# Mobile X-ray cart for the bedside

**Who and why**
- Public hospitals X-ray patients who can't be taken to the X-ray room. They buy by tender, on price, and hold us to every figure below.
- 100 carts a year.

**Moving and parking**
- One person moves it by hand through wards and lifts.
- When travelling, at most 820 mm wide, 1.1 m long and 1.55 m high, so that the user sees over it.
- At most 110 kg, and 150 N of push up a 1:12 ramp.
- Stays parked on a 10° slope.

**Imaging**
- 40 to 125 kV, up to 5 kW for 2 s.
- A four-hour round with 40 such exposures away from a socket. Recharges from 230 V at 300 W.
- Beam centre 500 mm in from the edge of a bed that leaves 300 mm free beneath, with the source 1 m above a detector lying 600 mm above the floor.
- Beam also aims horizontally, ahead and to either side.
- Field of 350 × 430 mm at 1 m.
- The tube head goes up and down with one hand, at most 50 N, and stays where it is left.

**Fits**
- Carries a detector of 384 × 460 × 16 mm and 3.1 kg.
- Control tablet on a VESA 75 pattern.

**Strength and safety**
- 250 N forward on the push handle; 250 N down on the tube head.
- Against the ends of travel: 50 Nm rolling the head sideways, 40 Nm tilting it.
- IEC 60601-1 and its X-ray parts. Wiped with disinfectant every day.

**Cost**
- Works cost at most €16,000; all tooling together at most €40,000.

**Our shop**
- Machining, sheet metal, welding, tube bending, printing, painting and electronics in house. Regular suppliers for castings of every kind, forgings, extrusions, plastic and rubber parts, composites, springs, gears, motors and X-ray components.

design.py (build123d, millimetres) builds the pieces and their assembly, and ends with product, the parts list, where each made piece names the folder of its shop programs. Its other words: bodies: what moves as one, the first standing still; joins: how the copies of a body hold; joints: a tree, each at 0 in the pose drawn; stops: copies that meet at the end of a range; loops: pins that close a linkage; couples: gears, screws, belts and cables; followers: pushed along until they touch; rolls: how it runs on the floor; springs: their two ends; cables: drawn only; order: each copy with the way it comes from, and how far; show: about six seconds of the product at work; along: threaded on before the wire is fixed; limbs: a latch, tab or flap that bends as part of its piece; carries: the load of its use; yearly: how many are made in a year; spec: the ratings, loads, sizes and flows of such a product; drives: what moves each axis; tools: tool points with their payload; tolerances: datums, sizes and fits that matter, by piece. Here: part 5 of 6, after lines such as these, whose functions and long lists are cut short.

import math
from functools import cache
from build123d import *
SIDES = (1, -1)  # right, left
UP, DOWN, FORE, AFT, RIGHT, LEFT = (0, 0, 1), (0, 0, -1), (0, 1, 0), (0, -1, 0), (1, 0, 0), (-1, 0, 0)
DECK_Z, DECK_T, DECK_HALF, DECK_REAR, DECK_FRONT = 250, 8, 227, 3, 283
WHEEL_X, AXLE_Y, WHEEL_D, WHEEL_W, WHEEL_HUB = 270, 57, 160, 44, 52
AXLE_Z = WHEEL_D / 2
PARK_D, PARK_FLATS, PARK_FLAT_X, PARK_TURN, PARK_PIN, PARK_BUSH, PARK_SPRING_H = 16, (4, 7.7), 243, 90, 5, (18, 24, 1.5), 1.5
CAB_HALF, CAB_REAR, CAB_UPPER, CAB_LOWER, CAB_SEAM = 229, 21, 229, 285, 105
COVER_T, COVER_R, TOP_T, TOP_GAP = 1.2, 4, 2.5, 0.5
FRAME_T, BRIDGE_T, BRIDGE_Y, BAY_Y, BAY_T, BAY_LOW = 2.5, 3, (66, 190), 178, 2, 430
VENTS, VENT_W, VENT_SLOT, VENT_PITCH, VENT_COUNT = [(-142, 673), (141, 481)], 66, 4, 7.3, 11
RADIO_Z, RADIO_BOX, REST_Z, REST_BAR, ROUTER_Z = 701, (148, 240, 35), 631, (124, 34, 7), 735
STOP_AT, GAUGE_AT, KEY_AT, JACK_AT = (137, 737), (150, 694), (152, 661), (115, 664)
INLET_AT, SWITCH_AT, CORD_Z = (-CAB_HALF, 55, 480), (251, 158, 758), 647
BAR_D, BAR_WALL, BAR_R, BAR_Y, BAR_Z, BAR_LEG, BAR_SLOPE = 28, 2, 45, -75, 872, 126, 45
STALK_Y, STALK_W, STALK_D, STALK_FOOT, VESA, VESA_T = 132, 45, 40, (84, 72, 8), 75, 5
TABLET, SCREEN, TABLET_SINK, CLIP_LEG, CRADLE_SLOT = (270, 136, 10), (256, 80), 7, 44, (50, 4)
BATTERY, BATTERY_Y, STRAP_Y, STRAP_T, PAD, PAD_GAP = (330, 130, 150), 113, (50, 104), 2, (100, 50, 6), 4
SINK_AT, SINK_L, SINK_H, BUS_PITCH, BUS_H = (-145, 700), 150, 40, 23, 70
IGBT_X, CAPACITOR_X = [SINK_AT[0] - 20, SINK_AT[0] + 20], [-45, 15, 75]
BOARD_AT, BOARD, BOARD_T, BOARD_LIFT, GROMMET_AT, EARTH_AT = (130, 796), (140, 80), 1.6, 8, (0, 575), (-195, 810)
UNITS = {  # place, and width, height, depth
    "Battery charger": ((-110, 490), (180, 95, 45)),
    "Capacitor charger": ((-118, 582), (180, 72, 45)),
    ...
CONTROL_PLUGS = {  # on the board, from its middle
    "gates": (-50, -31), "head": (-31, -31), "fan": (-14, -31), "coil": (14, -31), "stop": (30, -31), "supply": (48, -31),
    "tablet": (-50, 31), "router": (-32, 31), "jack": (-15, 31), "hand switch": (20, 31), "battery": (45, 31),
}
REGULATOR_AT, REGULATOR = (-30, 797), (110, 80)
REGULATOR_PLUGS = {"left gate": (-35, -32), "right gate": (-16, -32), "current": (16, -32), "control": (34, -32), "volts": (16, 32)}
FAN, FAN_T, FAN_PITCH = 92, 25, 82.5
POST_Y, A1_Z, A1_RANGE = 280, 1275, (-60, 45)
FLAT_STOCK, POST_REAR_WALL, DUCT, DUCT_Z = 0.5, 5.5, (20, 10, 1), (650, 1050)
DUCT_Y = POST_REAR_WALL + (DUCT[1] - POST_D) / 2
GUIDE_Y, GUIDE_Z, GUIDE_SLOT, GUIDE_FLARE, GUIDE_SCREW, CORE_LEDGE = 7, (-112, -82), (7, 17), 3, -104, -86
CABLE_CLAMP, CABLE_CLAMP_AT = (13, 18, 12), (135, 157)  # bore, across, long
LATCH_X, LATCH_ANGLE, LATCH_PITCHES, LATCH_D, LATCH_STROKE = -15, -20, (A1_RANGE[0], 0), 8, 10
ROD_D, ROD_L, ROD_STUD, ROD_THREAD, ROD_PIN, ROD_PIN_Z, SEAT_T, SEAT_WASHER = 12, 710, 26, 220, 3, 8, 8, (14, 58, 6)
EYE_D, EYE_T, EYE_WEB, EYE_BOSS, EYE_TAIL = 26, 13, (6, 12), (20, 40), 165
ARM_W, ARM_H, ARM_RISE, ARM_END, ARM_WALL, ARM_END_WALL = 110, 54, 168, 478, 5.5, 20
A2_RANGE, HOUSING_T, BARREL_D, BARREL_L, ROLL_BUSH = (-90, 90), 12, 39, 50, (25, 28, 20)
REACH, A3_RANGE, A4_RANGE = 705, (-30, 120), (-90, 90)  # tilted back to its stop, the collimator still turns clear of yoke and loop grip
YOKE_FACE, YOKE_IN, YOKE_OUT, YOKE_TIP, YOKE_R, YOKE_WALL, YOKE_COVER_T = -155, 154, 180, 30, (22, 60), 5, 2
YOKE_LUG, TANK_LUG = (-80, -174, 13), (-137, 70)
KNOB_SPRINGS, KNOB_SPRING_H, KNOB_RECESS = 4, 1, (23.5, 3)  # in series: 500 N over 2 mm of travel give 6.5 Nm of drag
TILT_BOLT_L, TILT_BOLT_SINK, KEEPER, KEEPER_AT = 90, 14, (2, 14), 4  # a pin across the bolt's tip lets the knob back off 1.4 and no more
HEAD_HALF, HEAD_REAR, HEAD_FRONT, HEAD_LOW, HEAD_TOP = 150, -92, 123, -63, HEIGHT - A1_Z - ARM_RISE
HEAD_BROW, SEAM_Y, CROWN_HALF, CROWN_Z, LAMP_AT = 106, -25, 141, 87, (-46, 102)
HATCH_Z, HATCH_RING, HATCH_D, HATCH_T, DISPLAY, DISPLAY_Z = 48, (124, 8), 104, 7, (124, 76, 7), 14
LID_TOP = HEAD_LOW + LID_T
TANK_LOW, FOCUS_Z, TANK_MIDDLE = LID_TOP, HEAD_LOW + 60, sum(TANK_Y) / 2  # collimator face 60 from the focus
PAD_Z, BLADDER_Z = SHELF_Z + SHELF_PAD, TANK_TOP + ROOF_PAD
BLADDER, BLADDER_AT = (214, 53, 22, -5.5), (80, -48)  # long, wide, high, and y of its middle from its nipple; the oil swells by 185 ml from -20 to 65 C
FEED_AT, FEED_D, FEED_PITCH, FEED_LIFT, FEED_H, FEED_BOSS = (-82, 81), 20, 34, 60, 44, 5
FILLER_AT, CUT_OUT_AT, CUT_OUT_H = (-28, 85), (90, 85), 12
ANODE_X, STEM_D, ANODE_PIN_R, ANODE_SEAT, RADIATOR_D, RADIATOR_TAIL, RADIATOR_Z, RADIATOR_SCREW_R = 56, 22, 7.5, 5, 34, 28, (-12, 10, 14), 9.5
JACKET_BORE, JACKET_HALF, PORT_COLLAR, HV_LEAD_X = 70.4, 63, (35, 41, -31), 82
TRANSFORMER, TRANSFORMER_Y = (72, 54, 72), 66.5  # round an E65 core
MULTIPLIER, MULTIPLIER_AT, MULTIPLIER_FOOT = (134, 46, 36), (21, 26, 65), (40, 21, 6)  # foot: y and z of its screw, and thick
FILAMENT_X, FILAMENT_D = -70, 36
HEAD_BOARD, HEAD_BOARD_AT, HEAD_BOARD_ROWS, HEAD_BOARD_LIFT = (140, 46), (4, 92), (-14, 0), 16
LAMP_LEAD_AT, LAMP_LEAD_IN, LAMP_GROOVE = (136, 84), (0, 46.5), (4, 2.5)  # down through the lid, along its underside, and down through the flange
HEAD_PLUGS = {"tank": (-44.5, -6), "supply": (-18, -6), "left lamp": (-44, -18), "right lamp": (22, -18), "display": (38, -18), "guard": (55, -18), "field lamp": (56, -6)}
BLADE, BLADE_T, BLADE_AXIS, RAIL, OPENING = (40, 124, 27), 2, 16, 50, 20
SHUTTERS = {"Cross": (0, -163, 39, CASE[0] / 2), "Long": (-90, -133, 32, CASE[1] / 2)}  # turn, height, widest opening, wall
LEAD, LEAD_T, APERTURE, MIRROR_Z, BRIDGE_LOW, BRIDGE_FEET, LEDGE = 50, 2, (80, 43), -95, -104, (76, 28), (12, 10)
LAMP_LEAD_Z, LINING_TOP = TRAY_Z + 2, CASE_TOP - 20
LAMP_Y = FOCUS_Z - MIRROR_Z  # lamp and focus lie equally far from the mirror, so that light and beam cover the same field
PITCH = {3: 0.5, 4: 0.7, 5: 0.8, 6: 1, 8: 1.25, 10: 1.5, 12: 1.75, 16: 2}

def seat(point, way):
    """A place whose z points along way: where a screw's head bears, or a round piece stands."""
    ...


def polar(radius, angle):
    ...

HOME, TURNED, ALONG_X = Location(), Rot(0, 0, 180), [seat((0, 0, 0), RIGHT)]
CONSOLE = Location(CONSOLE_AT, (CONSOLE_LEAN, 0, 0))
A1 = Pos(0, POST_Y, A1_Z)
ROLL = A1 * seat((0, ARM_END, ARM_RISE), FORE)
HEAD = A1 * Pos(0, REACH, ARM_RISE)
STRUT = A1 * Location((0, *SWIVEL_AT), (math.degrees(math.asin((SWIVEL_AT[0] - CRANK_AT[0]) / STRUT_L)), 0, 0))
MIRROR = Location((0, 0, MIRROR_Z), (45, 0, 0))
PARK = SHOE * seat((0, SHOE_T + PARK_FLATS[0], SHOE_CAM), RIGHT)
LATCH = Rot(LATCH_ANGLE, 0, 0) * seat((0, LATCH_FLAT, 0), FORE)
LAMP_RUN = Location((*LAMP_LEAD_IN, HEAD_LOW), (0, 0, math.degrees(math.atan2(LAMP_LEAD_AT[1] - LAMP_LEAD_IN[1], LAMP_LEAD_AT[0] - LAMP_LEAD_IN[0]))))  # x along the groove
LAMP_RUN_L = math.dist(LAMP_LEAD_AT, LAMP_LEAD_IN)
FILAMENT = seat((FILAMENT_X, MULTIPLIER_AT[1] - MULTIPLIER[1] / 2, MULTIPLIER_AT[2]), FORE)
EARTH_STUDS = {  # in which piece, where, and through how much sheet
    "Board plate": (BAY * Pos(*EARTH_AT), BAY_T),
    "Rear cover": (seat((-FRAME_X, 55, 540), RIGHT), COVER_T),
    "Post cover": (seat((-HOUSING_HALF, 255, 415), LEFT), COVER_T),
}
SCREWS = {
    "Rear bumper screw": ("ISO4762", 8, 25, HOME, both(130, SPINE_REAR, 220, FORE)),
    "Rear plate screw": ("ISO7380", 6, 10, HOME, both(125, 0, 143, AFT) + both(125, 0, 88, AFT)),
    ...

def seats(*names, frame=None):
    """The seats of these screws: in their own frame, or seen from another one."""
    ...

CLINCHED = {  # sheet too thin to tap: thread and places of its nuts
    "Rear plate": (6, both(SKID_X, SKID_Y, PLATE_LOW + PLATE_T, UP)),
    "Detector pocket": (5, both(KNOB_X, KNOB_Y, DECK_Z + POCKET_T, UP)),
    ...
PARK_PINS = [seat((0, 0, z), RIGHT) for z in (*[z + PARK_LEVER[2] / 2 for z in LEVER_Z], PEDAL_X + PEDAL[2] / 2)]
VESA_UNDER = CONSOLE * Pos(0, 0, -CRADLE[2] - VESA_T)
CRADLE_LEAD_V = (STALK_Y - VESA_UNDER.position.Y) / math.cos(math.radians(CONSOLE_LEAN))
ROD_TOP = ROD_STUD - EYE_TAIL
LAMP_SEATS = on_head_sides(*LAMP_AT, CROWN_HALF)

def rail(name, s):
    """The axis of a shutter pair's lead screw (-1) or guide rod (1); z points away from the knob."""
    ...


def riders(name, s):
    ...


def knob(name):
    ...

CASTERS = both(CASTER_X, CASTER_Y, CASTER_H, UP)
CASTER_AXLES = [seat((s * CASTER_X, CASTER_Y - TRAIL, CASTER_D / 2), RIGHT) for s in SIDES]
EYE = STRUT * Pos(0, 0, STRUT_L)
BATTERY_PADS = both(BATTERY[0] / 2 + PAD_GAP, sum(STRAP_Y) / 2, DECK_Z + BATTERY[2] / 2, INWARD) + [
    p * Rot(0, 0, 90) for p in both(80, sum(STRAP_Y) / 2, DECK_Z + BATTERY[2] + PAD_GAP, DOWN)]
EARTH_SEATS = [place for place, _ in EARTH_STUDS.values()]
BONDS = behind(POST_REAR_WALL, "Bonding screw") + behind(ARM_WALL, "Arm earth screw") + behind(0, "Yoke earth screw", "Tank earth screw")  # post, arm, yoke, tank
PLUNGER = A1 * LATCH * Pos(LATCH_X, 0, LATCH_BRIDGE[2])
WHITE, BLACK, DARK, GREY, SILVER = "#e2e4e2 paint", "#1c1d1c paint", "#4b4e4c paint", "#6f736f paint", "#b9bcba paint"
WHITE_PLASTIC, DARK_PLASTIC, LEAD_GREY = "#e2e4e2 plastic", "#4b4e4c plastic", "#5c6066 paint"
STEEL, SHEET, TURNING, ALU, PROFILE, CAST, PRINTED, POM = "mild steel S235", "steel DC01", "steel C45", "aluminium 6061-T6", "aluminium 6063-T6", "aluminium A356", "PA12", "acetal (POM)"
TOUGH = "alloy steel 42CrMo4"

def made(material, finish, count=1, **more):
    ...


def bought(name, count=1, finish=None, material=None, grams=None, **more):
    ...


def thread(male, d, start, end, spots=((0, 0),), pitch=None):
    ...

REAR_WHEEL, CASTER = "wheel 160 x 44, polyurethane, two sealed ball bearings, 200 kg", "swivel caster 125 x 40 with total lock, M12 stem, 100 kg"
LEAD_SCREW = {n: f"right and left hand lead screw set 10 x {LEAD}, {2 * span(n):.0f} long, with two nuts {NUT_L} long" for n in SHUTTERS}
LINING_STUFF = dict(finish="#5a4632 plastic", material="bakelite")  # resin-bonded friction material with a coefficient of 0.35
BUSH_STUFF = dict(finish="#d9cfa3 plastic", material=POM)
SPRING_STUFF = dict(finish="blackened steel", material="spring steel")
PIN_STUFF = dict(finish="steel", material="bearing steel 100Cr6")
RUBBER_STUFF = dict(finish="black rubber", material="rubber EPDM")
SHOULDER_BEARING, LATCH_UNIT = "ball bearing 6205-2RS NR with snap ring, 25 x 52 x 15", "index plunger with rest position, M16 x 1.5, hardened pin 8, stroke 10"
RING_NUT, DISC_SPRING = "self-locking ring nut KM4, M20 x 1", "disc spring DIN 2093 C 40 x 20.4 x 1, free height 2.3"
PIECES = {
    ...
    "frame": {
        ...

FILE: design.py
        "Pivot bush": bought("wrapped plain bush 12 x 14 x 8, reamed after pressing", 2, "bronze", "phosphor bronze"), "Pivot cap": bought("self-adhesive cover cap 20", 2, WHITE_PLASTIC, "PVC"),
    },
    "pedal": {
        "Brake shaft": made(TURNING, "zinc steel"), "Brake pedal": made(ALU, DARK), "Stop lever": made(STEEL, "zinc steel", 2),
        "Pedal stop pin": bought("ISO2338 10x20", 2), "Pedal pin": bought("spring pin ISO 8752 5 x 28", 3, **SPRING_STUFF),
    },
    "latch": {"Latch pin": bought(LATCH_UNIT, 1, "black plastic", TURNING, 45)},
    "swivel": {
        "Swivel block": made("brass C360", "brass"), "Pivot pin": bought("hardened pull dowel ISO 8735 12 x 32", 2, **PIN_STUFF),
        "Spring seat": made(POM, "white plastic", 2), "Balance spring": made("spring steel", "blackened steel"),
    },
    "rod": {
        "Spring rod": made(TOUGH, "zinc steel", threads=thread(True, ROD_D, 0, -ROD_STUD - 4) + thread(True, ROD_D, ROD_THREAD - ROD_L, -ROD_L)),
        "Rod eye": made(TOUGH, "zinc steel", threads=thread(False, ROD_D, -EYE_TAIL, ROD_TOP + 3)),
        "Eye bush": bought("wrapped plain bush 12 x 14 x 12, reamed after pressing", 1, "bronze", "phosphor bronze"), "Rod pin": bought("spring pin ISO 8752 3 x 20", 1, **SPRING_STUFF),
        "Rod washer": bought("washer DIN 1052, 14 x 58 x 6", 2, "zinc steel", STEEL), "Rod nut": bought("ISO4032 M12", 2),
    },
    "arm": {
        "Arm": made(CAST, WHITE), "Arm cover": made("aluminium 5052-H32", WHITE), "Shaft": made(TURNING, "steel"), "Key": bought("parallel key DIN 6885 A 8 x 7 x 32", 1, "steel", TURNING),
        "Inner ring": bought(SHOULDER_BEARING, 2, **PIN_STUFF), "Crank pin": bought("ISO2338 12x40"), "Arm stop pin": bought("ISO2338 10x65"),
        "Brake lining": bought("friction ring 132 x 94 x 9", 2, **LINING_STUFF), "Brake plate": made(STEEL, "zinc steel", 2),
        "Brake spring": bought("three-turn wave spring 32 x 21, free height 6.4, 100 N a mm", 2, **SPRING_STUFF), "Brake nut": bought(RING_NUT, 2, "zinc steel", TURNING, threads=thread(False, 20, 0, 6, pitch=1)),
        "Cable clamp": bought("rubber-lined cable clamp 13 with M4 boss", 1, "black plastic", "PA6", threads=thread(False, 4, 0, 6)),
        "Rim strip": made(PRINTED, "white plastic", 2), "Arm plug": bought("blanking plug for an 8 hole", 1, "#e2e4e2 rubber", "rubber EPDM"),
        "Roll housing": made(ALU, WHITE), "Housing dowel": bought("ISO2338 5x16", 2), "Roll bush": bought("plain bush 25 x 28 x 20", 2, **BUSH_STUFF),
    },
    "yoke": {
        "Spindle": made(TURNING, "nickel"), "Roll stop pin": bought("hardened dowel ISO 8734 6 x 20", 1, **PIN_STUFF), "Roll friction washer": bought("friction washer 35 x 25.4 x 2", 2, **LINING_STUFF),
        "Roll washer": made(STEEL, "zinc steel"), "Roll spring": bought(DISC_SPRING, 1, **SPRING_STUFF),
        "Roll nut": bought(RING_NUT, 1, "zinc steel", TURNING, threads=thread(False, 20, 0, 6, pitch=1)),
        "Yoke": made(CAST, WHITE), "Yoke grommet": bought("push-in grommet 13 for a 24 hole", 1, **RUBBER_STUFF), "Trunnion grommet": bought("push-in grommet 14 for a 20 hole", 1, **RUBBER_STUFF),
        "Yoke cover": made("aluminium 5052-H32", WHITE), "Hoop": made(STEEL, WHITE), "Loop grip": made(STEEL, BLACK),
        "Clamp trunnion": made(TURNING, "nickel"), "Cable trunnion": made(TURNING, "nickel"), "Clamp disc": made(TURNING, "zinc steel"),
        "Knob spring": bought("disc spring DIN 2093 23 x 8.2 x 0.7, free height 1.5", KNOB_SPRINGS, **SPRING_STUFF),
        "Tilt bolt": bought("hexagon bolt ISO 4014 M8 x 90 with pin hole, DIN 962 S", 1, "zinc steel", "bolt steel 23MnB4", threads=thread(True, 8, 22 - TILT_BOLT_L, -TILT_BOLT_L)),
        "Keeper pin": bought("spring pin ISO 8752 2 x 14", 1, **SPRING_STUFF),
        "Tilt washer": bought("ISO7089 M8"), "Tilt knob": made(PRINTED, BLACK), "Knob cap": made(PRINTED, WHITE),
    },
    "head": {
        "Tank lid": made(ALU, WHITE), "Gasket": made("rubber NBR", "black rubber"), "Tank": made(CAST, "aluminium"), "Beam filter": made("aluminium 1050-H14", "aluminium"),
        "Tube shield": made("acrylic", "clear"), "Shield cap": made("PTFE", "white plastic"), "Cathode cap": made("PTFE", "white plastic"), "Tube saddle": made(ALU, "aluminium", 2),
        "Anode radiator": made("copper", "copper"), "Anode pin": bought("ISO2338 3x10"), "Tube cushion": bought("rubber ring 26 x 16 x 7", 1, "black rubber", "rubber NBR"),
        "Lead jacket": bought("hard lead tube 74.4 x 2, 126 long, with a port of 41", 1, LEAD_GREY, None, 610), "Lead cup": bought("cast hard lead end cup 106 x 107, wall 2, with foot and round edges", 2, LEAD_GREY, None, 345),
        "Lead collar": bought("cast hard lead collar 41 x 35 x 22 with flange", 1, LEAD_GREY, None, 107),
        **{f"{wall} grommet": bought("push-in grommet 3.4 for an 8 hole", 1, **RUBBER_STUFF) for wall in ("Lid", "Flange")}, "Groove cover": bought("self-adhesive strip 114 x 10 x 0.5", 1, WHITE_PLASTIC, "PC"),
        "X-ray tube": bought("fixed-anode X-ray tube 125 kV 5 kW", 1, "clear", "glass", 550, threads=thread(False, 5, 0, 9)),
        "Filament transformer": bought("potted filament transformer, push-pull 24 V, 2 W standing by and 1 A during a shot, insulated for 80 kV", 1, "#c9b98a plastic", "FR4", 110),
        "Transformer": bought("potted high-voltage transformer on an E65 ferrite core, 320 V to twice 16 kV, 5 kW for 2 s", 1, "#a07a3c plastic", "FR4", 865),
        "Multiplier": bought("potted multiplier 16 kV to 63 kV 40 mA, tested at 80 kV, with measuring divider and shunt, one of a plus and minus pair", 2, "#c9b98a plastic", "FR4", 450,
                             threads=[{"male": False, "d": 4, "pitch": PITCH[4], "from": list((TURNED * FILAMENT).position), "to": list((TURNED * FILAMENT * Pos(0, 0, -10)).position)}]),
        "Bladder": bought("oil expansion bladder 200 ml, NBR in a vented shell, M10 nipple with seal, with an NC switch 24 V 3 A that opens at 190 ml", 1, "black plastic", "PA6-GF30", 95, threads=thread(True, 10, 0, -14)),
        "Bladder nut": bought("ISO4035 M10"), "Thermal cut-out": bought("bimetal thermal cut-out 60 C, NC, 24 V 5 A, with M4 stud", 1, "nickel", "brass C360", 12, threads=thread(True, 4, 0, -4.5)),
        "Feed-through": bought("oil-tight feed-through 12 pins 400 V 25 A, for a 20 H8 bore, with FKM O-ring, thermistor and plug", 1, "nickel", "brass C360", 60),
        "Feed spacer": bought(f"hexagon spacer M4 x {FEED_LIFT} with stud", 2, "nickel", "brass C360", threads=thread(True, 4, 0, -6) + thread(False, 4, FEED_LIFT, FEED_LIFT - 8)),
        "Filler plug": bought("screw plug DIN 908 M12 x 1.5 with seal", 1, "zinc steel", STEEL, threads=thread(True, 12, 0, -12, pitch=1.5)),
        "Tilt friction washer": bought("friction washer 46 x 28.4 x 2", 2, **LINING_STUFF), "Tilt thrust washer": bought("thrust washer 46 x 28.4 x 1.5", 1, "#d9cfa3 plastic", "PA6"),
        "Ear": made(ALU, "aluminium", 2), "Ear dowel": bought("ISO2338 5x16", 4), "Tilt bush": bought("plain bush 28 x 32 x 20", 2, **BUSH_STUFF), "Tilt stop pin": bought("hardened dowel ISO 8734 8 x 18", 1, **PIN_STUFF),
        "Board spacer": bought(f"hexagon spacer M3 x {HEAD_BOARD_LIFT} with stud", 6, "nickel", "brass C360", threads=thread(True, 3, 0, -6) + thread(False, 3, HEAD_BOARD_LIFT, HEAD_BOARD_LIFT - 6)),
        "Head board": made("FR4", "green"), "Rear head cover": made("PC-ABS V0", WHITE_PLASTIC), "Front head cover": made("PC-ABS V0", WHITE_PLASTIC), "Hatch": made(PRINTED, WHITE),
        "Display": bought("touch display 4.3 inch, 24 V 3 W", 1, "#20272e plastic", "glass", 140),
        "Warning lamp": bought("LED dome lamp 16 mm, 24 V 0.5 W", 2, "#3a3d3a plastic", "PC", 12, threads=thread(True, 16, 0, -14, pitch=1)),
        "Lamp nut": bought("panel nut M16 x 1", 2, "nickel", "brass C360", threads=thread(False, 16, 0, 3, pitch=1)),
        "Grip": made(ALU, "#b4b8bc paint", 2), "Collimator flange": made(ALU, "aluminium"), "Aperture": bought("lead disc 80 x 2, punched 43", 1, LEAD_GREY, None, 81),

        "Flange washer": bought("thick washer 12 x 5.3 x 2, 300 HV", 4, "zinc steel", "steel C45"),
        "Wave spring": bought("wave spring washer 120 x 111, free height 4, 55 N a mm", 1, **SPRING_STUFF), "Glide ring": made(POM, "white plastic"), "Collimator stop pin": bought("ISO2338 5x12"),
    },
    "collimator": {
        "Top plate": made(SHEET, "zinc steel"), "Collimator case": made(PRINTED, WHITE), "Optics bridge": made(PRINTED, "black plastic"), "Window": made("PC", "clear"),
        "Diaphragm": bought("lead disc 62 x 2, punched 32.5 square", 1, LEAD_GREY, None, 44), "Side lining": bought("self-adhesive lead foil 0.5, cut 137 x 88", 2, LEAD_GREY, None, 65),
        "Panel lining": bought("self-adhesive lead foil 0.5, cut 157 x 88", 1, LEAD_GREY, None, 76), "Lamp lining": bought("self-adhesive lead foil 0.5, cut 157 x 88, with a hole for the light", 1, LEAD_GREY, None, 75),
        "Tape measure": bought("self-adhesive retracting tape measure 2 m", 1, WHITE_PLASTIC, "ABS", 40),
        "Mirror": bought("glass mirror 64 x 70 x 1", 1, "chrome", "glass"),
        "Field lamp": bought("LED field lamp 24 V 5 W on its heat sink", 1, "aluminium", ALU, 45), "Lamp insert": bought("INSERT M3x6", 2), "Lamp washer": bought("washer 15 x 3.2 x 1", 2, "zinc steel", STEEL),
        "Cross rod": bought("ground shaft 6 x 168", 1, "steel", "stainless steel 304"), "Long rod": bought("ground shaft 6 x 151", 1, "steel", "stainless steel 304"),
        "Knob washer": bought("wave spring 12 x 6.4, free height 1.5, 60 N a mm", 2, **SPRING_STUFF),
    },
    None: {  # each copy moves by itself
        "Rear wheel": bought(REAR_WHEEL, 2, "#2b2c2b rubber", "TPU", 950),
        "Caster fork": bought(CASTER, 2, "#1c1d1c plastic", "PA6-GF30", 450), "Caster wheel": bought(CASTER, 2, "#161716 rubber", "TPU", 400),
        "Blade": made(SHEET, "blackened steel", 4), "Lead face": bought("lead sheet 2 mm, cut 40 x 84", 4, LEAD_GREY, None, 76),
        "Guide bush": bought("flanged guide bush 6.5 x 14", 4, "bronze", "phosphor bronze"),
        **{f"{n} nut": bought(LEAD_SCREW[n], 2, "bronze", "phosphor bronze") for n in SHUTTERS},
        **{f"{n} lead screw": bought(LEAD_SCREW[n], 1, "steel", "stainless steel 304") for n in SHUTTERS},
        "Cross shaft": bought("ground shaft 6 x 179", 1, "steel", "stainless steel 304"), "Long shaft": bought("ground shaft 6 x 162", 1, "steel", "stainless steel 304"),
        "Shutter knob": made(ALU, "black anodised aluminium", 2), "Knob screw": bought("ISO4026 M4x5", 2),
    },
}
SCREW_BODY = {"arm": ["Housing", "Arm cover", "Arm earth", "Cable clamp"], "yoke": ["Yoke", "Yoke cover", "Yoke earth", "Hoop", "Loop", "Trunnion"], "collimator": ["Case", "Bridge", "Field lamp", "Window"],
              "head": ["Tank", "Tank earth", "Ear", "Shield", "Cup", "Cap", "Radiator", "Jacket", "Anode", "Filament", "Transformer", "Feed", "Multiplier", "Head board", "Rear head", "Front head", "Hatch", "Display", "Grip", "Flange"]}
SCREW_FINISH = {**dict.fromkeys(["Rear plate", "Bar", "Holder", "Bumper", "Shoe"], "blackened steel"), **dict.fromkeys(["Shell", "Cover", "Top", "Collar", "Spigot", "Case", "Rear head", "Front head", "Service", "Arm cover", "Arm earth", "Cable clamp"], WHITE)}
for screw_name, (standard, size, long, _, spots) in SCREWS.items():
    use = screw_name.rpartition(" ")[0]
    PIECES[next((body for body, uses in SCREW_BODY.items() if use in uses), "frame")][screw_name] = bought(f"{standard} {'' if standard == 'TAPPING' else 'M'}{size}x{long}", len(spots), SCREW_FINISH.get(use))
for screw_name in ("Cap screw", "Radiator screw", "Filament screw"):  # these insulate
    _, size, long, _, spots = SCREWS[screw_name]
    PIECES["head"][screw_name] = bought(f"PPS socket screw M{size} x {long}", len(spots), "#b8a98c plastic", "PPS-GF40", threads=thread(True, size, 0, -long))
for sheet_name, (size, spots) in CLINCHED.items():
    PIECES["collimator" if sheet_name == "Top plate" else "frame"][f"{sheet_name} nut"] = bought(f"CLINCH M{size}", len(spots))
ALL = {name: row for rows in PIECES.values() for name, row in rows.items()}


def every(*names):
    """All copies of these pieces; a name with its number stands for that copy."""
    return [c for n in names for c in ([f"{n}-{k + 1}" for k in range(ALL[n]["count"])] if n in ALL else [n])]


def joined(kind, *pairs):
    """Joins each copy of the first to the copy of the second with its number, or to the only one."""
    return [[a, every(second)[k % len(every(second))], kind] for first, second in pairs for k, a in enumerate(every(first))]


def point(place):
    return [round(v, 3) for v in place.position]


def way(place, sign=1):
    return [round(sign * v, 6) for v in Plane(place).z_dir]


def put(names, coming, travel):
    return [{"put": every(*names.split(", ")), "from": list(coming), "travel": travel}]


def pair(name, travel, inward=False):
    """The right copy from the right, and the left from the left."""
    return [step for k, s in enumerate(SIDES) for step in put(f"{name}-{k + 1}", (-s if inward else s, 0, 0), travel)]


def along(name, *path):
    return [{"put": every(*name.split(", ")), "path": [list(move) for move in path]}]


def axially(name, places, travel, only=None):
    """Each copy goes in along its own axis."""
    steps = {}
    for k, place in enumerate(places):
        if only is None or place.position.X * only > 0:
            steps.setdefault(tuple(way(place)), []).append(f"{name}-{k + 1}")
    return [{"put": names, "from": list(coming), "travel": travel} for coming, names in steps.items()]


def fasten(name, only=None, beyond=4):
    return axially(name, seats(name, frame=HOME), SCREWS[name][2] + beyond, only)


def clinch(*sheets):
    return [step for sheet in sheets for step in axially(f"{sheet} nut", CLINCHED[sheet][1], 40)]


def earth(sheet):
    """The stud is pressed in from the sheet's far side."""
    k, place = list(EARTH_STUDS).index(sheet) + 1, EARTH_STUDS[sheet][0]
    return put(f"Earth stud-{k}", way(place, -1), 18) + [step for name in ("lock washer", "lug", "nut") for step in put(f"Earth {name}-{k}", way(place), 20)]


def group(name, first, *steps):
    return [{"group": name, "steps": [{"put": every(*first.split(", "))}, *[s for part in steps for s in part]]}]


DOWN_ROD, UP_CONSOLE, AHEAD = way(STRUT, -1), way(CONSOLE), way(PARK * PARK_PINS[0])


def shutter_steps(name, k):
    """Blades onto their nuts and bushes, the pair into the case, then rod, shaft and knob from outside."""
    out, a, b = way(rail(name, 1)), 2 * k + 1, 2 * k + 2
    back = way(rail(name, 1), -1)
    return [
        *group(f"blade {a}", f"Blade-{a}", put(f"Lead face-{a}", DOWN, 20), put(f"Guide bush-{a}", back, 20)),
        *group(f"blade {b}", f"Blade-{b}", put(f"Lead face-{b}", DOWN, 20), put(f"Guide bush-{b}", out, 20)),
        *group(f"{name} shutter", f"{name} lead screw, {name} nut", put(f"@blade {a}", out, 70), put(f"@blade {b}", back, 70)),
        *put(f"@{name} shutter", UP, 120), *put(f"{name} rod", back, 180), *put(f"{name} shaft", back, 190),
        *put(f"Knob washer-{k + 1}", back, 25), *put(f"Shutter knob-{k + 1}", back, 25), *put(f"Knob screw-{k + 1}", way(knob(name) * seat((0, 0, 0), RIGHT)), 10),
    ]


ORDER = [
    {"put": ["Spine-1"]}, *put("Spine cap", FORE, 20), *pair("Outrigger", 30), *pair("Outrigger cap", 20), *put("Caster boss", DOWN, 80),
    *put("Rear bulkhead", AFT, 20), *put("Front bulkhead", FORE, 20), *pair("Cheek", 20), *put("Saddle", UP, 20), *put("Deck", UP, 20), *pair("Fender", 20), *pair("Fender end", 20), *pair("Shoe anchor", 20),
    *put("Rear bumper", AFT, 20), *fasten("Rear bumper screw"), *put("Bumper corner", AFT, 20), *fasten("Corner screw"),
    *pair("Brake bush", 15), *put("Brake shaft", LEFT, 600), *put("Pedal spring", LEFT, 135),
    *group("right lever", "Stop lever-1", put("Pedal stop pin-1", LEFT, 15)), *put("@right lever", RIGHT, 80),
    *group("left lever", "Stop lever-2", put("Pedal stop pin-2", RIGHT, 15)), *put("@left lever", LEFT, 140), *put("Pedal pin-1, Pedal pin-2", AHEAD, 35),
    *pair("Brake shoe", 110), *fasten("Shoe screw"),
    *pair("Wheel spacer", 30), *put("Wheel sleeve-1, Rear wheel-1", RIGHT, 60), *put("Wheel sleeve-2, Rear wheel-2", LEFT, 60), *fasten("Axle bolt"), *pair("Axle washer", 30, True), *pair("Axle nut", 30, True),
    *group("right guard", "Wheel guard-1", put("Hub cap-1", RIGHT, 20), fasten("Hub cap screw", 1), put("Wheel hood-1", LEFT, 20), fasten("Hood screw", 1, 110)),
    *group("left guard", "Wheel guard-2", put("Hub cap-2", LEFT, 20), fasten("Hub cap screw", -1), put("Left wheel hood", RIGHT, 20), fasten("Hood screw", -1, 110)),
    *put("@right guard", RIGHT, 120), *put("@left guard", LEFT, 120), *fasten("Guard screw", beyond=15), *axially("Guard plug", seats("Guard screw"), 10),
    *put("Brake pedal", LEFT, 35), *put("Pedal pin-3", AHEAD, 35),
    *group("rear plate", "Rear plate", clinch("Rear plate")), *put("@rear plate", AFT, 90), *fasten("Rear plate screw"), *put("Rating plate", AFT, 20), *put("Skid stud", DOWN, 12),
    *put("Caster stem-1, Caster fork-1, Caster wheel-1", DOWN, 30), *put("Caster stem-2, Caster fork-2, Caster wheel-2", DOWN, 30),
    *put("Front bumper", UP, 20), *put("Bumper sleeve", UP, 35), *fasten("Bumper screw"), *pair("End buffer", 30), *fasten("Buffer screw", beyond=15),
    *group("shoulder", "Arm",
           group("rod", "Rod eye", put("Eye bush", RIGHT, 20), put("Spring rod", DOWN_ROD, 30), put("Rod pin", way(EYE * seat((0, 0, 0), AFT)), 25)), put("@rod", DOWN_ROD, 80), put("Crank pin", RIGHT, 50),
           *[along(f"Rim strip-{k + 1}", (0, 0, -35), (s * 60, 0, 0)) for k, s in enumerate(SIDES)], put("Arm plug", DOWN, 12),
           fasten("Arm earth screw"), *[along(f"Bonding {name}-2", (0, 0, 10), (0, -65, 0), (0, 0, -30)) for name in ("lug", "nut")],
           group("arm cover", "Arm cover", put("Cable clamp", UP, 10), fasten("Cable clamp screw")), put("@arm cover", DOWN, 30), fasten("Arm cover screw"),
           put("Drum", DOWN_ROD, 950), group("guide", "Cable guide", pair("Guide insert", 10)), along("@guide", (0, 0, -5), (0, 10, 0), (0, 0, -90)), fasten("Guide screw"),
           group("shaft", "Shaft", put("Key", FORE, 15)), put("@shaft", RIGHT, 125),
           put("Outer ring-1, Inner ring-1", RIGHT, 45), put("Outer ring-2, Inner ring-2", LEFT, 45), put("Arm stop pin", RIGHT, 100),
           pair("Brake lining", 35), pair("Brake plate", 25), pair("Brake spring", 20),
           pair("Brake nut", 20), pair("Drum cap", 20), put("Slot cover", AFT, 20), put("Latch bridge", way(LATCH), 20), fasten("Latch screw"), put("Latch body, Latch pin", way(LATCH), 20),
           *[put(name, DOWN_ROD, 630) for name in ("Swivel block", "Rod washer-1", "Spring seat-1", "Balance spring")], put("Spring seat-2", DOWN_ROD, 320),
           *[put(name, DOWN_ROD, 200) for name in ("Rod washer-2", "Rod nut-1", "Rod nut-2")],
           group("post", "Post", pair("Pivot bush", 15), put("Cable duct", UP, 540), fasten("Bonding screw"), *[along(f"Bonding {name}-1", (0, 8, 0), (0, 0, 30)) for name in ("lug", "nut")], put("Post grommet", AFT, 15)),
           put("@post", DOWN, 780), fasten("Spigot screw"), pair("Pivot pin", 40), pair("Pivot cap", 10), put("Post foot", DOWN, 20), fasten("Port screw")),
    *put("@shoulder", UP, 30), *fasten("Foot screw"),
    *group("cabinet frame", "Board plate", put("Bridge", UP, 70), put("Right frame", RIGHT, 40), put("Left frame", LEFT, 40),
           put("Weld nut-1, Weld nut-3", LEFT, 15), put("Weld nut-2, Weld nut-4", RIGHT, 15), pair("Bar shim", 15), clinch("Right frame", "Left frame", "Bridge", "Board plate"),
           put("Board standoff", FORE, 20), earth("Board plate"), put("Plate grommet", AFT, 15), put("Bridge grommet", DOWN, 15)),
    *along("@cabinet frame", (0, 0, 5), (0, -300, 0)), *fasten("Frame screw"),
    *group("shell", "Post cover", pair("Front cover", 20), put("Right cover", RIGHT, 20), put("Left cover", LEFT, 20), earth("Post cover"),
           clinch("Post cover"), put("Service cover", FORE, 10), fasten("Service screw")),
    *along("@shell", (0, 290, 0)), *fasten("Shell screw"), *put("Cord grommet", RIGHT, 10), *along("Post collar", (0, 0, 30), (0, 140, 0)), *fasten("Collar screw"),
    *along("Top cap", (0, 0, 25), (0, -230, 0)), *fasten("Top screw"),
    *group("console", "Stalk", put("Stalk foot", DOWN, 20), put("Stalk strip", AFT, 20), put("Vesa plate", UP_CONSOLE, 20), put("Cradle", UP_CONSOLE, 20), fasten("Cradle screw"),
           put("Console grommet", UP_CONSOLE, 20), put("Tablet, Screen", UP_CONSOLE, 20), put("Corner clip", UP_CONSOLE, 20), fasten("Clip screw"), put("Tablet tab", UP_CONSOLE, 20)),
    *along("@console", (0, 0, 10), (0, -200, 0)), *fasten("Stalk screw", beyond=60),
    *put(", ".join(UNITS), AFT, 200), *fasten("Unit screw"), *put("Heat sink", AFT, 200), *fasten("Sink screw"), *put("IGBT module", AFT, 160), *fasten("Module screw"),
    *put("Capacitor", AFT, 200), *fasten("Capacitor screw"), *put("Bus bar, Bank bar, Bridge bar", AFT, 120), *put("Link fuse", AFT, 120), *fasten("Bus screw"), *fasten("Output screw"),
    *put("Control board, Regulator board", AFT, 180), *fasten("Board screw"),
    *fasten("Battery screw"), *along("Battery", (0, 0, 7), (0, -240, 0)),
    *group("strap", "Battery strap", axially("Battery pad", BATTERY_PADS, 10)), *along("@strap", (0, 0, 3), (0, -160, 0)), *fasten("Strap screw"),
    *group("push bar", "Push bar", put("Bar foot", (0, *polar(1, -BAR_SLOPE)), 20)), *put("@push bar", AFT, 160), *fasten("Bar screw"),
    *group("rear panel", "Rear cover", put("Skirt", AFT, 20), put("Fan standoff", AFT, 15), put("Fan", FORE, 20), fasten("Fan screw"), put("Router", AFT, 20), fasten("Router screw"),
           put("Radio cover", AFT, 40), fasten("Radio cover screw"), put("Detector rest", AFT, 20), fasten("Rest screw"),
           put("Stop plate", AFT, 20), put("Stop button", AFT, 25), put("Contact block", FORE, 20), put("Gauge, Gauge lens", AFT, 20), fasten("Gauge screw"),
           put("Power switch", AFT, 40), put("Switch nut", FORE, 40), put("Jack", AFT, 20), put("Jack nut", FORE, 20), put("Jack plate", AFT, 10),
           put("Mains inlet", LEFT, 30), fasten("Inlet screw"), put("Inlet nut", RIGHT, 10), earth("Rear cover")),
    *put("@rear panel", AFT, 160), *fasten("Cover screw"),
    *put("Switch holder", RIGHT, 20), *fasten("Holder screw"), *put("Hand switch", UP, 70),
    *group("pockets", "Detector pocket", put("Grid pocket", FORE, 20), clinch("Detector pocket"), put("Pocket pad", UP, 20)), *put("@pockets", AFT, 70), *put("Pocket knob", DOWN, 65),
    *group("cartridge", "Roll housing", put("Roll bush-1", FORE, 25), put("Roll bush-2", AFT, 25), put("Roll friction washer-1", FORE, 10),
           group("spindle", "Spindle", put("Roll stop pin", AFT, 25)), put("@spindle", FORE, 85),
           put("Roll friction washer-2", AFT, 20), put("Roll washer", AFT, 20), put("Roll spring", AFT, 20), put("Roll nut", AFT, 20)),
    *put("Housing dowel", FORE, 15), *put("@cartridge", FORE, 75), *fasten("Housing screw"),
    *group("yoke", "Yoke", put("Yoke grommet", AFT, 20), put("Bonding lug-3", DOWN, 45), fasten("Yoke earth screw", beyond=45),
           put("Hoop", UP, 15), fasten("Hoop screw"), put("Yoke cover", DOWN, 15), fasten("Yoke cover screw"), put("Loop grip", DOWN, 45), fasten("Loop screw")),
    *put("@yoke", FORE, 15), *fasten("Yoke screw"),
    *group("head", "Tank lid", put("Beam filter", UP, 10), put("Lead collar", UP, 10), put("Ear dowel", UP, 15),
           group("anode", "Anode radiator", put("Anode pin", LEFT, 25), put("X-ray tube", LEFT, 20), fasten("Anode screw", beyond=15), put("Shield cap", RIGHT, 10), fasten("Radiator screw")),
           group("cathode", "Cathode cap", put("Tube cushion", RIGHT, 10)),
           group("tube", "Lead jacket", pair("Tube saddle", 30), put("Tube shield", RIGHT, 160), fasten("Jacket screw"), put("@anode", RIGHT, 145), put("@cathode", LEFT, 35), fasten("Cap screw")),
           put("@tube", UP, 30), fasten("Shield screw"), put("Transformer", UP, 110), fasten("Transformer screw"),
           put("Multiplier", UP, 25), fasten("Multiplier screw"), put("Filament transformer", FORE, 60), fasten("Filament screw"), pair("Lead cup", 30), fasten("Cup screw"),
           put("Feed spacer", UP, 10), put("Feed-through", UP, 10), fasten("Feed screw"), put("Gasket", UP, 140),
           group("tank", "Tank", put("Bladder", UP, 20), put("Bladder nut", DOWN, 155), put("Thermal cut-out", UP, 10)), put("@tank", UP, 140), fasten("Tank screw"), put("Filler plug", UP, 15),
           group("right ear", "Ear-1", put("Tilt bush-1", RIGHT, 25), put("Tilt stop pin", LEFT, 20), pair("Tilt friction washer", 10)), put("@right ear", UP, 20),
           group("left ear", "Ear-2", put("Tilt bush-2", LEFT, 25), put("Tilt thrust washer", LEFT, 10)), put("@left ear", UP, 20), fasten("Ear screw"),
           put("Bonding lug-4, Lid grommet", UP, 20), fasten("Tank earth screw"), put("Groove cover", DOWN, 10), put("Board spacer", UP, 15), put("Head board", FORE, 50), fasten("Head board screw"),
           group("rear head cover", "Rear head cover", put("Hatch", AFT, 15), fasten("Hatch screw"),
                 *[put(f"Warning lamp-{k + 1}", way(p), 20) + put(f"Lamp nut-{k + 1}", way(p, -1), 20) for k, p in enumerate(LAMP_SEATS)]),
           put("@rear head cover", AFT, 110), fasten("Rear head screw")),
    *put("@head", FORE, 150), *along("Clamp disc", (-8, 0, 0), (0, 170, 0)),
    *put("Clamp trunnion", RIGHT, 65), *group("cable trunnion", "Cable trunnion", put("Trunnion grommet", RIGHT, 15)), *put("@cable trunnion", LEFT, 60), *fasten("Trunnion screw"),
    *[step for name in every("Knob spring") for step in put(name, RIGHT, 10)], *put("Tilt washer", RIGHT, 10), *put("Tilt knob", RIGHT, 10), *put("Tilt bolt", RIGHT, 110), *put("Keeper pin", UP, 110), *put("Knob cap", RIGHT, 15),
    *group("front head cover", "Front head cover", put("Display", AFT, 120), fasten("Display screw")), *put("@front head cover", FORE, 140), *fasten("Front head screw"),
    *put("Collimator stop pin", DOWN, 15), *put("Wave spring", DOWN, 15), *group("top plate", "Top plate", clinch("Top plate")), *put("@top plate", DOWN, 15), *put("Glide ring", DOWN, 25),
    *group("flange", "Collimator flange", put("Aperture", UP, 10), put("Flange grommet", DOWN, 12)), *put("@flange", DOWN, 30), *put("Flange washer", DOWN, 25), *fasten("Flange screw"),
    *group("collimator", "Collimator case", put("Window", DOWN, 10), fasten("Window screw"),
           along("Panel lining", (0, 3, 0), (0, 0, 115)), along("Lamp lining", (0, -3, 0), (0, 0, 115)), *[along(f"Side lining-{k + 1}", (-s * 15, 0, 0), (0, 0, 115)) for k, s in enumerate(SIDES)],
           put("Tape measure", FORE, 10), shutter_steps("Cross", 0), shutter_steps("Long", 1),
           group("optics", "Optics bridge", put("Mirror", way(MIRROR, -1), 40), put("Diaphragm", UP, 10)), put("@optics", UP, 70), fasten("Bridge screw"),
           put("Lamp insert", FORE, 10), put("Field lamp", FORE, 10), put("Lamp washer", FORE, 10), fasten("Field lamp screw")),
    *put("@collimator", DOWN, 40), *fasten("Case screw"), *put("Grip", DOWN, 20), *fasten("Grip screw"),
]

BODIES = {body: every(*rows) for body, rows in PIECES.items() if body}
for copy, body in {"Spring seat-2": "rod", "Rod washer-1": "swivel", "Bonding lug-2": "arm", "Bonding nut-2": "arm", "Bonding lug-3": "yoke", "Bonding lug-4": "head"}.items():
    next(members for members in BODIES.values() if copy in members).remove(copy)
    BODIES[body].append(copy)
JOINTS, STOPS, COUPLES = [], [], []


def joint(name, on, moves, place, axis, limits=None, kind="hinge", stop=None, **more):
    JOINTS.append({"name": name, "type": kind, "on": on, "moves": moves, "at": point(place), "axis": list(axis), **({"range": list(limits)} if limits else {}), **more})
    STOPS.extend({"joint": name, "at": end, "between": stop} for end in (limits if stop else ()))


for k, (s, hand) in enumerate(zip(SIDES, ("right", "left"))):
    BODIES.update({f"{hand} rear wheel": [f"Rear wheel-{k + 1}"], f"{hand} caster": [f"Caster fork-{k + 1}"], f"{hand} front wheel": [f"Caster wheel-{k + 1}"]})
    joint(f"{hand} rear wheel", "frame", f"{hand} rear wheel", Pos(s * WHEEL_X, AXLE_Y, AXLE_Z), RIGHT)
    joint(f"{hand} caster", "frame", f"{hand} caster", CASTERS[k], UP)
    joint(f"{hand} front wheel", f"{hand} caster", f"{hand} front wheel", CASTER_AXLES[k], RIGHT)
joint("arm pitch", "frame", "arm", A1, RIGHT, A1_RANGE, stop=["Arm stop pin-1", "Drum-1"], holds_by=["Brake lining-1", "Drum-1"])
joint("arm latch", "frame", "latch", PLUNGER, way(LATCH, -1), (0, LATCH_STROKE), "slide", ["Latch pin-1", "Latch body-1"], holds_by=["Latch pin-1", "Latch body-1"])
joint("parking brake", "frame", "pedal", PARK, RIGHT, (-PARK_TURN, 0), stop=["Pedal stop pin-2", "Cheek-2"], holds_by=["Pedal spring-1", "Stop lever-2"])
joint("swivel", "frame", "swivel", STRUT, RIGHT)
joint("rod", "swivel", "rod", STRUT, way(STRUT), kind="slide")
joint("yoke roll", "arm", "yoke", ROLL, FORE, A2_RANGE, stop=["Roll stop pin-1", "Roll housing-1"], holds_by=["Roll friction washer-2", "Roll housing-1"])
joint("head tilt", "yoke", "head", HEAD, RIGHT, A3_RANGE, stop=["Tilt stop pin-1", "Clamp disc-1"], holds_by=["Tilt friction washer-2", "Clamp disc-1"])
joint("collimator turn", "head", "collimator", HEAD, UP, A4_RANGE, stop=["Collimator stop pin-1", "Top plate-1"], holds_by=["Wave spring-1", "Top plate-1"])
for k, (name, (_, _, widest, _)) in enumerate(SHUTTERS.items()):
    turning = f"{name.lower()} knob"
    BODIES[turning] = [f"{name} lead screw-1", f"{name} shaft-1", f"Shutter knob-{k + 1}", f"Knob screw-{k + 1}"]
    joint(turning, "collimator", turning, HEAD * rail(name, -1), way(rail(name, -1)), [(gap - OPENING) * 360 / LEAD for gap in (0, widest)], holds_by=[f"Knob washer-{k + 1}", f"Shutter knob-{k + 1}"])
    meeting = [f"Blade-{2 * k + 1}", f"Blade-{2 * k + 2}"], [f"Guide bush-{2 * k + 1}", "Collimator case-1"]
    STOPS += [{"joint": turning, "at": end, "between": between} for end, between in zip(JOINTS[-1]["range"], meeting)]
    for i, s in enumerate(SIDES):
        n, sliding = 2 * k + i + 1, f"{name.lower()} blade {i + 1}"
        BODIES[sliding] = [f"Blade-{n}", f"Lead face-{n}", f"Guide bush-{n}", f"{name} nut-{i + 1}"]
        joint(sliding, "collimator", sliding, HEAD * riders(name, 1)[i], way(rail(name, 1), s), kind="slide")
        COUPLES.append({"follows": sliding, "drive": turning, "ratio": LEAD / 360, "between": [f"{name} nut-{i + 1}", f"{name} lead screw-1"], "unit": True})


def cable(d, *legs, finish="black rubber"):
    """A leg is a body, its frame and corners in that frame. Each corner is bent to a radius of a good three diameters."""
    corners = [(body, (frame * Pos(*spot)).position) for body, frame, spots in legs for spot in spots]
    ways = [(b - a).normalized() for (_, a), (_, b) in zip(corners, corners[1:])]
    through = [(*corners[0], ways[0])]
    for (body, corner), a, b in zip(corners[1:], ways, ways[1:]):
        half, radius = math.radians(a.get_angle(b)) / 2, 3.1 * d
        through.append((body, corner - a * radius * math.tan(half), a))
        if half > 0.5:
            through.append((body, corner + (b - a).normalized() * radius * (1 / math.cos(half) - 1), (a + b).normalized()))
        if half > 0.01:
            through.append((body, corner + b * radius * math.tan(half), b))
    through.append((*corners[-1], ways[-1]))
    return {"d": d, "finish": finish, "through": [[body, [round(v, 2) for v in at], [round(v, 3) for v in heading]] for body, at, heading in through]}


def wire(d, colour, *corners):
    return cable(d, ("frame", HOME, corners), finish=f"{colour} rubber")


def link(d, colour, start, y, end):
    """Across the cabinet at y, between two terminals."""
    return wire(d, colour, start, (start[0], y, start[2]), (end[0], y, end[2]), end)


def bight(d, colour, start, y, x, end):
    """To the rear cover by a service loop out to x, so that the cover comes off before its leads are unplugged."""
    return wire(d, colour, start, (start[0], y, start[2]), (x, y, start[2]), (x, y, end[2]), (end[0], y, end[2]), end)


def head_wire(d, colour, *corners):
    return cable(d, ("head", HEAD, corners), finish=f"{colour} rubber")


def terminal(unit, dx=0, dz=0):
    (x, z), (_, _, deep) = UNITS[unit]
    return x + dx, BAY_Y - deep, z + dz


def earth_bar(dx):
    return terminal("Terminal strip", dx, -5)


def plug(name, y=BAY_Y - BOARD_LIFT - BOARD_T, dx=0):
    (x, z), (u, v) = (BOARD_AT, CONTROL_PLUGS[name]) if name in CONTROL_PLUGS else (REGULATOR_AT, REGULATOR_PLUGS[name])
    return x + u + dx, y, z + v


def head_plug(name, z=PAD_Z + HEAD_BOARD_LIFT + BOARD_T, dx=0):
    return HEAD_BOARD_AT[0] + HEAD_PLUGS[name][0] + dx, HEAD_BOARD_AT[1] + HEAD_PLUGS[name][1], z


def panel(spot, behind, dx=0):
    return spot[0] + dx, CAB_REAR + behind, spot[1]


POLE_Y, POLE_Z, STUD_Y = BATTERY_Y + 25, DECK_Z + BATTERY[2] + 10, BAY_Y - BUS_H - 7
INLET_X, EARTH, FEED_TOP, CORE_TOP = INLET_AT[0] + 24, (EARTH_AT[0], BAY_Y - 14, EARTH_AT[1]), LID_TOP + FEED_LIFT + FEED_H, LID_TOP + TRANSFORMER[2]
POLES = (("red", -1), ("black", 1))
CATHODE_X, CORD, CHANNEL_X, CHANNEL_Y = ANODE_X - 114, (SWITCH_AT[1], CORD_Z), -165.5, YOKE_FACE - 11
CORE_REAR, POTS_LOW, POTS_SIDE = TRANSFORMER_Y - TRANSFORMER[1] / 2, MULTIPLIER_AT[2] - MULTIPLIER[2] / 2, MULTIPLIER_AT[1] + MULTIPLIER[1] / 2
UNDER_JACKET, FILAMENT_LOW = (LID_TOP + FOCUS_Z - JACKET_BORE / 2 - LEAD_T) / 2, MULTIPLIER_AT[2] - math.sqrt((FILAMENT_D / 2) ** 2 - (HV_LEAD_X + FILAMENT_X) ** 2)
CUT_OUT_TOP, BLADDER_END = PAD_Z + CUT_OUT_H, (BLADDER[0] / 2, BLADDER_AT[1], BLADDER_Z + BLADDER[2] / 2)


def feed(turn, z):
    """From a pin of the feed-through down to z."""
    x, y = (a + b for a, b in zip(FEED_AT, polar(5, turn)))
    return (x, y, LID_TOP + FEED_LIFT - 5), (x, y, z)


def to_post(start, y, x):
    """From the terminal strip through both grommets, to the foot of the duct."""
    return "frame", HOME, [start, (start[0], y, start[2]), (x, y, GROMMET_AT[1]), (x, POST_Y - 45, GROMMET_AT[1]), (x, POST_Y + DUCT_Y, DUCT_Z[0] - 10)]


def lug(k, dx, dy):
    return point(BONDS[k] * Pos(dx, dy, 1.5 if k < 2 else 0.4))


def head_cable(d, colour, start, lane, aside, y, wrap, z, loop):
    """lane: its x in the duct; aside: its x beside the rod; y: its place in the guide and the crank; wrap: in the arm's foot; z: in clamp, spindle and trunnion."""
    clamp_y, clamp_z = CABLE_CLAMP_AT
    return cable(d, to_post(terminal("Terminal strip", start), 122, lane),
                 ("frame", A1, [(lane, DUCT_Y, -215), (aside, DUCT_Y + 4.5, -150), (aside, y + 36, -215), (0, y, -132), (0, y, GUIDE_Z[1] + 2)]),
                 ("arm", A1, [(0, wrap, 5), (0, y - 4, 100), (0, y - 4, clamp_z + z), (0, clamp_y + 30, clamp_z + z), (0, 300, ARM_RISE + z)]),
                 ("yoke", HEAD, [(0, CHANNEL_Y, z), (CHANNEL_X + 22, CHANNEL_Y, z), (CHANNEL_X, CHANNEL_Y + 22, z), (CHANNEL_X, 0, z)]),
                 ("head", HEAD, loop), finish=f"{colour} rubber")


def lamp_lead(colour, t):
    """Along the groove under the lid and down through the flange. Its loop on the tray takes the collimator's turn."""
    (x0, y0, _), (x1, y1, _), z = *[point(LAMP_RUN * Pos(u, 0.85 * t)) for u in (LAMP_RUN_L, 0)], HEAD_LOW + LAMP_GROOVE[1] / 2
    x, y, top = head_plug("field lamp", dx=t)
    return cable(1.5, ("head", HEAD, [(x, y, top), (x, y, 84 - t), (x0, y0, 84 - t), (x0, y0, z), (x1, y1, z), (x1, y1, LAMP_LEAD_Z), (50 - t, y1, LAMP_LEAD_Z)]),
                 ("collimator", HEAD, [(50 - t, 63 - t, LAMP_LEAD_Z), (-t, 63 - t, LAMP_LEAD_Z), (-t, LAMP_Y, LAMP_LEAD_Z)]), finish=f"{colour} rubber")


# Supply rails and circuits
#   230 V 1.5 A  mains inlet with its two fuses > battery charger; earth to its own stud > terminal strip > rear cover, shell, and post > arm > yoke > tank
#   48 V 145 A   for 2 s, sagged to 44 V: battery > fuse 100 A > contactor > capacitor charger
#   48 V 5.5 A   battery charger > fuse 10 A > battery
#   48 V 3.8 A   battery > fuse 5 A > key switch > converter and gauge
#   320 V 18 A   isolated: capacitor charger > capacitors > link fuse > two IGBT half bridges > current transformer and resonant capacitor > terminal strip > power cable > transformer
#   24 V 5 A     isolated: converter > control board, with a fuse for each branch: head 2.5 A, tablet 2.5 A, detector jack 1.5 A, router and fan 0.75 A
#   24 V 1.9 A   head board > fuse 0.75 A > lamps and display; head board > thermal cut-out > bladder's switch > fuse 1.25 A > filament driver
#   24 V 0.4 A   from the bladder's switch back down the signal cable > the stop button's two NC contacts > contactor coil, and hand switch > regulator board and gate drivers
#   125 kV 40 mA transformer > two multipliers > tube, all under oil; the filament transformer lies at the cathode
# The control board reads hand switch and battery, drives coil and fan, and gives the regulator board its set voltage and its start.
# Both multipliers' dividers reach the regulator board by feed-through, head board, signal cable and terminal strip, with a cold return of their own.
# It holds the tube's voltage from pulse to pulse, and latches the gates off on too much current, too much voltage on either side, a lost divider, or after 2.5 s.
# The head board holds the filament's current, reads tube current and oil temperature, and drives field lamp, warning lamps and display.
# A tank that is too hot or too full so loses filament, contactor and gate drive, whatever the programs do.
CABLES = [
    *[wire(3, colour, (INLET_X, y, 490), (-190, y, 490), (-190, y, 585), (x, y, 585), (x, y, 490), (x, *terminal("Battery charger")[1:])) for colour, x, y in (("brown", -155, 47), ("blue", -170, 67))],
    wire(3, "green", (INLET_X, 55, 472), (-180, 55, 472), (-180, 98, 472), (-210, 98, 600), (EARTH[0], 98, EARTH[2]), EARTH),
    wire(3, "green", EARTH, (EARTH[0], 130, EARTH[2]), (-78, 130, EARTH[2]), (-78, 130, 640), (-34, 130, 640), terminal("Terminal strip", -34)),
    wire(3, "green", point(EARTH_SEATS[1] * Pos(0, 0, 14)), (-200, 55, 540), (-39, 58, 540), (-39, 58, 635), earth_bar(-39)),
    wire(3, "green", point(EARTH_SEATS[2] * Pos(0, 0, 14)), (-104, 255, 415), (-104, 165, 415), (22, 118, 415), (22, 118, 635), earth_bar(22)),
    link(3, "black", terminal("Battery charger", -40), 110, (-120, POLE_Y - 9, POLE_Z - 4)),
    link(3, "red", terminal("Battery charger", 70), 92, terminal("Fuse holder", -8)),
    wire(6, "red", (120, POLE_Y, POLE_Z), (120, POLE_Y, 432), (170, 112, 432), (170, 112, 490), terminal("Fuse holder", 20)),
    link(6, "red", terminal("Fuse holder", -22), 100, terminal("Contactor", 12)),
    link(6, "red", terminal("Contactor", -12), 100, terminal("Capacitor charger", 60)),
    wire(6, "black", (-120, POLE_Y, POLE_Z), (-120, POLE_Y, 430), (-120, 92, 430), (-88, 92, 582), terminal("Capacitor charger", 30)),
    link(4, "black", terminal("Capacitor charger", -60), 88, (CAPACITOR_X[0], STUD_Y, SINK_AT[1])),
    link(4, "red", terminal("Capacitor charger", -30), 84, (CAPACITOR_X[1], STUD_Y, SINK_AT[1] + BUS_PITCH)),
    link(4, "orange", (IGBT_X[0], STUD_Y + 2, SINK_AT[1] - BUS_PITCH), 78, terminal("Terminal strip", -24)),
    link(4, "orange", (IGBT_X[1], STUD_Y + 2, SINK_AT[1] - BUS_PITCH), 72, terminal("Current transformer", -10)),
    link(4, "orange", terminal("Current transformer", 10), 120, terminal("Resonant capacitor", -18)),
    link(4, "orange", terminal("Resonant capacitor", 18), 114, terminal("Terminal strip", -14)),
    link(3, "black", terminal("Capacitor charger", 15), 96, terminal("Converter", -30)),
    *[link(2.5, colour, terminal("Converter", 35 + 2 * s), 130, plug("supply", dx=2 * s)) for colour, s in POLES],
    link(4, "grey", plug("coil"), 92, terminal("Contactor")),
    link(5, "grey", plug("head"), 96, terminal("Terminal strip", 36)),
    link(4, "grey", plug("gates"), 148, plug("control")),
    link(4, "grey", plug("current"), 92, terminal("Current transformer")),
    link(4, "grey", plug("volts"), 98, terminal("Terminal strip", 28, 4)),
    bight(3, "red", terminal("Fuse holder"), 74, 100, panel(KEY_AT, 32, -3)),
    bight(3, "red", terminal("Converter", 10), 78, 60, panel(KEY_AT, 32, 3)),
    bight(4.5, "grey", plug("stop"), 90, 40, panel(STOP_AT, COVER_T + 44)),
    bight(4, "grey", plug("router"), 96, -30, panel((0, ROUTER_Z - 50), 0)),
    bight(4, "grey", plug("jack"), 68, 65, panel(JACK_AT, 13)),
    *[bight(2, colour, terminal("Converter", -10 - 14 * s, 2 * s), 83 - 1.1 * s, 70, panel(GAUGE_AT, 0, -2 * s)) for colour, s in POLES],
    wire(4, "grey", plug("battery"), plug("battery", 88), (100, 88, 435), (100, POLE_Y, 435), (100, POLE_Y, DECK_Z + BATTERY[2])),
    *[wire(1.5, colour, plug("fan", dx=s), plug("fan", 150, s), (plug("fan")[0] + s, 130, 785), (plug("fan")[0] + s, 42 - s, 785), (-115, 42 - s, 785), (-115, 42 - s, VENTS[0][1] + FAN / 2)) for colour, s in POLES],

    *[wire(4, "grey", plug(name), plug(name, y), (x, y, plug(name)[2]), (x, y, SINK_AT[1] + 33)) for name, x, y in zip(("left gate", "right gate"), IGBT_X, (121, 113))],
    wire(5, "grey", plug("tablet"), plug("tablet", STALK_Y), (0, STALK_Y, plug("tablet")[2]), point(VESA_UNDER * Pos(0, CRADLE_LEAD_V)), point(CONSOLE * Pos(0, CRADLE_LEAD_V, -TABLET_SINK))),
    wire(4.5, "#3c3f3d", plug("hand switch"), plug("hand switch", 145), (208, 145, 790), (208, *CORD), (SWITCH_AT[0], *CORD), (*SWITCH_AT[:2], SWITCH_AT[2] - 48)),
    # To the head: a screened pair of 1.5 for the transformer; eight cores of 0.25 for 24 V, data, both dividers, their return and the tank's switches; and an earth wire. All are drag-chain cables.
    # They rise in the duct, hang in a bight under the guide for A1, twist along the beam beyond the clamp for A2, and lie in a loop beside the tank for A3. Their plugs' pins are pushed in after threading.
    head_cable(6.5, "black", -4.5, -4.6, -17, GUIDE_Y + 5, 38, -3.2, [(-116, 0, -3.2), (-116, 46, -3.2), (-116, FEED_AT[1], FEED_TOP - 7), (FEED_AT[0] - FEED_D / 2, FEED_AT[1], FEED_TOP - 7)]),
    head_cable(6, "grey", 4.9, 5, 15, GUIDE_Y - 1.5, 31, 3.3, [(-117, 0, 3.3), (-117, 40, 3.3), (-117, 40, 88), (-117, head_plug("supply")[1], 88), head_plug("supply", 88), head_plug("supply")]),
    cable(3, to_post(earth_bar(16), 108, 0.7), ("frame", HOME, [(0.7, POST_Y + DUCT_Y, A1_Z - 150), lug(0, 0, 4)]), finish="green rubber"),
    cable(3, ("frame", HOME, [lug(0, 4, 0)]), ("frame", A1, [(16, -58, -111), (20, -25, -150), (22, 30, -190), (0, GUIDE_Y - 6.5, -132), (0, GUIDE_Y - 6.5, GUIDE_Z[1] + 2)]),
          ("arm", A1, [(0, 26, 5), (0, -6, 100), (-12, -6, 153), (-12, 175, 153)]),
          ("arm", HOME, [lug(1, -3, -3)]), finish="green rubber"),
    cable(3, ("arm", HOME, [lug(1, -3, 3)]), ("arm", A1, [(-10, 235, 153), (-4.7, 330, ARM_RISE + 0.4)]),
          ("yoke", HEAD, [(-4.7, -182, 0.4), (-12, -172, 9.5), (-30, CHANNEL_Y, 9.5), (-65, CHANNEL_Y, 9.5)]), ("yoke", HOME, [lug(2, 3, -3)]), finish="green rubber"),
    cable(3, ("yoke", HOME, [lug(2, -3, -3)]), ("yoke", HEAD, [(-95, CHANNEL_Y, 9.5), (CHANNEL_X + 19, CHANNEL_Y, 9.5), (CHANNEL_X - 6, CHANNEL_Y + 25, 9.5), (CHANNEL_X - 6, -60, 0.4), (CHANNEL_X - 6, 4.9, 0.4)]),
          ("head", HEAD, [(-122.5, 4.9, 0.4), (-122.5, 48, 0.4), (-124, 48, 40), (TANK_LUG[0] + 4, TANK_LUG[1], 40)]), ("head", HOME, [lug(3, 4, 0)]), finish="green rubber"),
    head_wire(5, "grey", head_plug("tank"), head_plug("tank", 76), (*FEED_AT, 76), (*FEED_AT, FEED_TOP)),
    # The display's lead hangs in a loop beside the tank, so that the front cover comes right off before it is unplugged
    head_wire(4, "grey", head_plug("display"), head_plug("display", 76), (124, head_plug("display")[1], 76), (124, 74, -22), (124, 110.5, -22), (124, 110.5, DISPLAY_Z), (DISPLAY[0] / 2, 110.5, DISPLAY_Z)),
    *[head_wire(1.5, colour, head_plug(name, dx=t), head_plug(name, 95 - s * t, t), (s * 120 + t, head_plug(name)[1], 95 - s * t), (s * 120 + t, 40, 95 - s * t),
                *[(x, LAMP_AT[0] + s * t, LAMP_AT[1]) for x in (s * 120 + t, s * (CROWN_HALF - 14))]) for name, s in (("right lamp", 1), ("left lamp", -1)) for colour, t in POLES],
    *[lamp_lead(colour, t) for colour, t in POLES],
    # The tank's two switches in series: board > thermal cut-out > bladder > board
    head_wire(1.5, "yellow", head_plug("guard", dx=2.5), head_plug("guard", 66, 2.5), (CUT_OUT_AT[0] - 4, CUT_OUT_AT[1], 66), (CUT_OUT_AT[0] - 4, CUT_OUT_AT[1], CUT_OUT_TOP)),
    head_wire(1.5, "yellow", (CUT_OUT_AT[0] + 4, CUT_OUT_AT[1], CUT_OUT_TOP), (CUT_OUT_AT[0] + 4, CUT_OUT_AT[1], 66), (116, 72, 66), (116, BLADDER_END[1] + 14, 90), (116, *BLADDER_END[1:]), BLADDER_END),
    head_wire(1.5, "yellow", head_plug("guard", dx=-2.5), head_plug("guard", 70, -2.5), (113.5, 70, 70), (113.5, BLADDER_END[1] + 8, 92), (113.5, BLADDER_END[1] - 6, BLADDER_END[2]), (BLADDER_END[0], BLADDER_END[1] - 6, BLADDER_END[2])),
    # Under oil, all on the lid and tied down before the tank goes over them. At earth: the primary, the filament's primary with its centre tap, and for each multiplier a cable of three cores for divider, shunt and return
    *[head_wire(2.5, "orange", *(run := feed(turn, z)), (-70, y, z), (-TRANSFORMER[0] / 2, y, z)) for turn, y, z in ((60, 90, -14), (120, 90, -20))],
    *[head_wire(1.5, "grey", *feed(240 + 12 * dx, -10), (FILAMENT_X - 12 + dx, 55, -10), *[(FILAMENT_X - 10 + dx, y, MULTIPLIER_AT[2]) for y in (59, POTS_SIDE)]) for dx in (-2, 0, 2)],
    head_wire(2.5, "grey", *feed(300, -6), (-58, 57, -6), (-41, 57, 40), (-41, 57, MULTIPLIER_AT[2]), (-41, POTS_SIDE, MULTIPLIER_AT[2])),
    head_wire(2.5, "grey", *feed(0, -30), (-52, 50, -30), (-52, 30, UNDER_JACKET), (-52, -44, UNDER_JACKET), (-52, -57, -20), (41, -57, -20), (41, -57, MULTIPLIER_AT[2]), (41, -POTS_SIDE, MULTIPLIER_AT[2])),
    # 16 kV to the multipliers, the cathode's under the jacket
    *[head_wire(2.5, "red", (x, 44, CORE_TOP), (x, 44, POTS_LOW + 1)) for x in (-31, -26)],
    *[head_wire(2.5, "red", (x, CORE_REAR, UNDER_JACKET), (x, -44, UNDER_JACKET), (x, -44, POTS_LOW + 1)) for x in (26, 31)],
    # 75 kV silicone cable with a core of 2: to the anode; both ends of the filament's secondary to the cathode's pins; and the cathode's multiplier to that winding's centre tap
    head_wire(5, "red", (ANODE_X + ANODE_SEAT + 5, 0, FOCUS_Z), (HV_LEAD_X, 0, FOCUS_Z), (HV_LEAD_X, MULTIPLIER_AT[1], POTS_LOW)),
    *[head_wire(5, "red", (CATHODE_X, pin_y, FOCUS_Z), (-HV_LEAD_X, pin_y, FOCUS_Z), (-HV_LEAD_X, y, FILAMENT_LOW)) for pin_y, y in ((-2.8, 24), (2.8, 33))],
    head_wire(5, "red", (-HV_LEAD_X, -22, POTS_LOW), (-HV_LEAD_X, -22, 31), (-HV_LEAD_X, 10, 31), (-HV_LEAD_X, 10, FILAMENT_LOW)),
]

product = {
    "name": "Mobile bedside X-ray cart",
    "yearly": 100,
    "pieces": {name: {**({} if "bought" in row else {"folder": name.lower().replace(" ", "_")}), **{k: v for k, v in row.items() if k != "count"}} for name, row in ALL.items()},
    "bodies": BODIES,
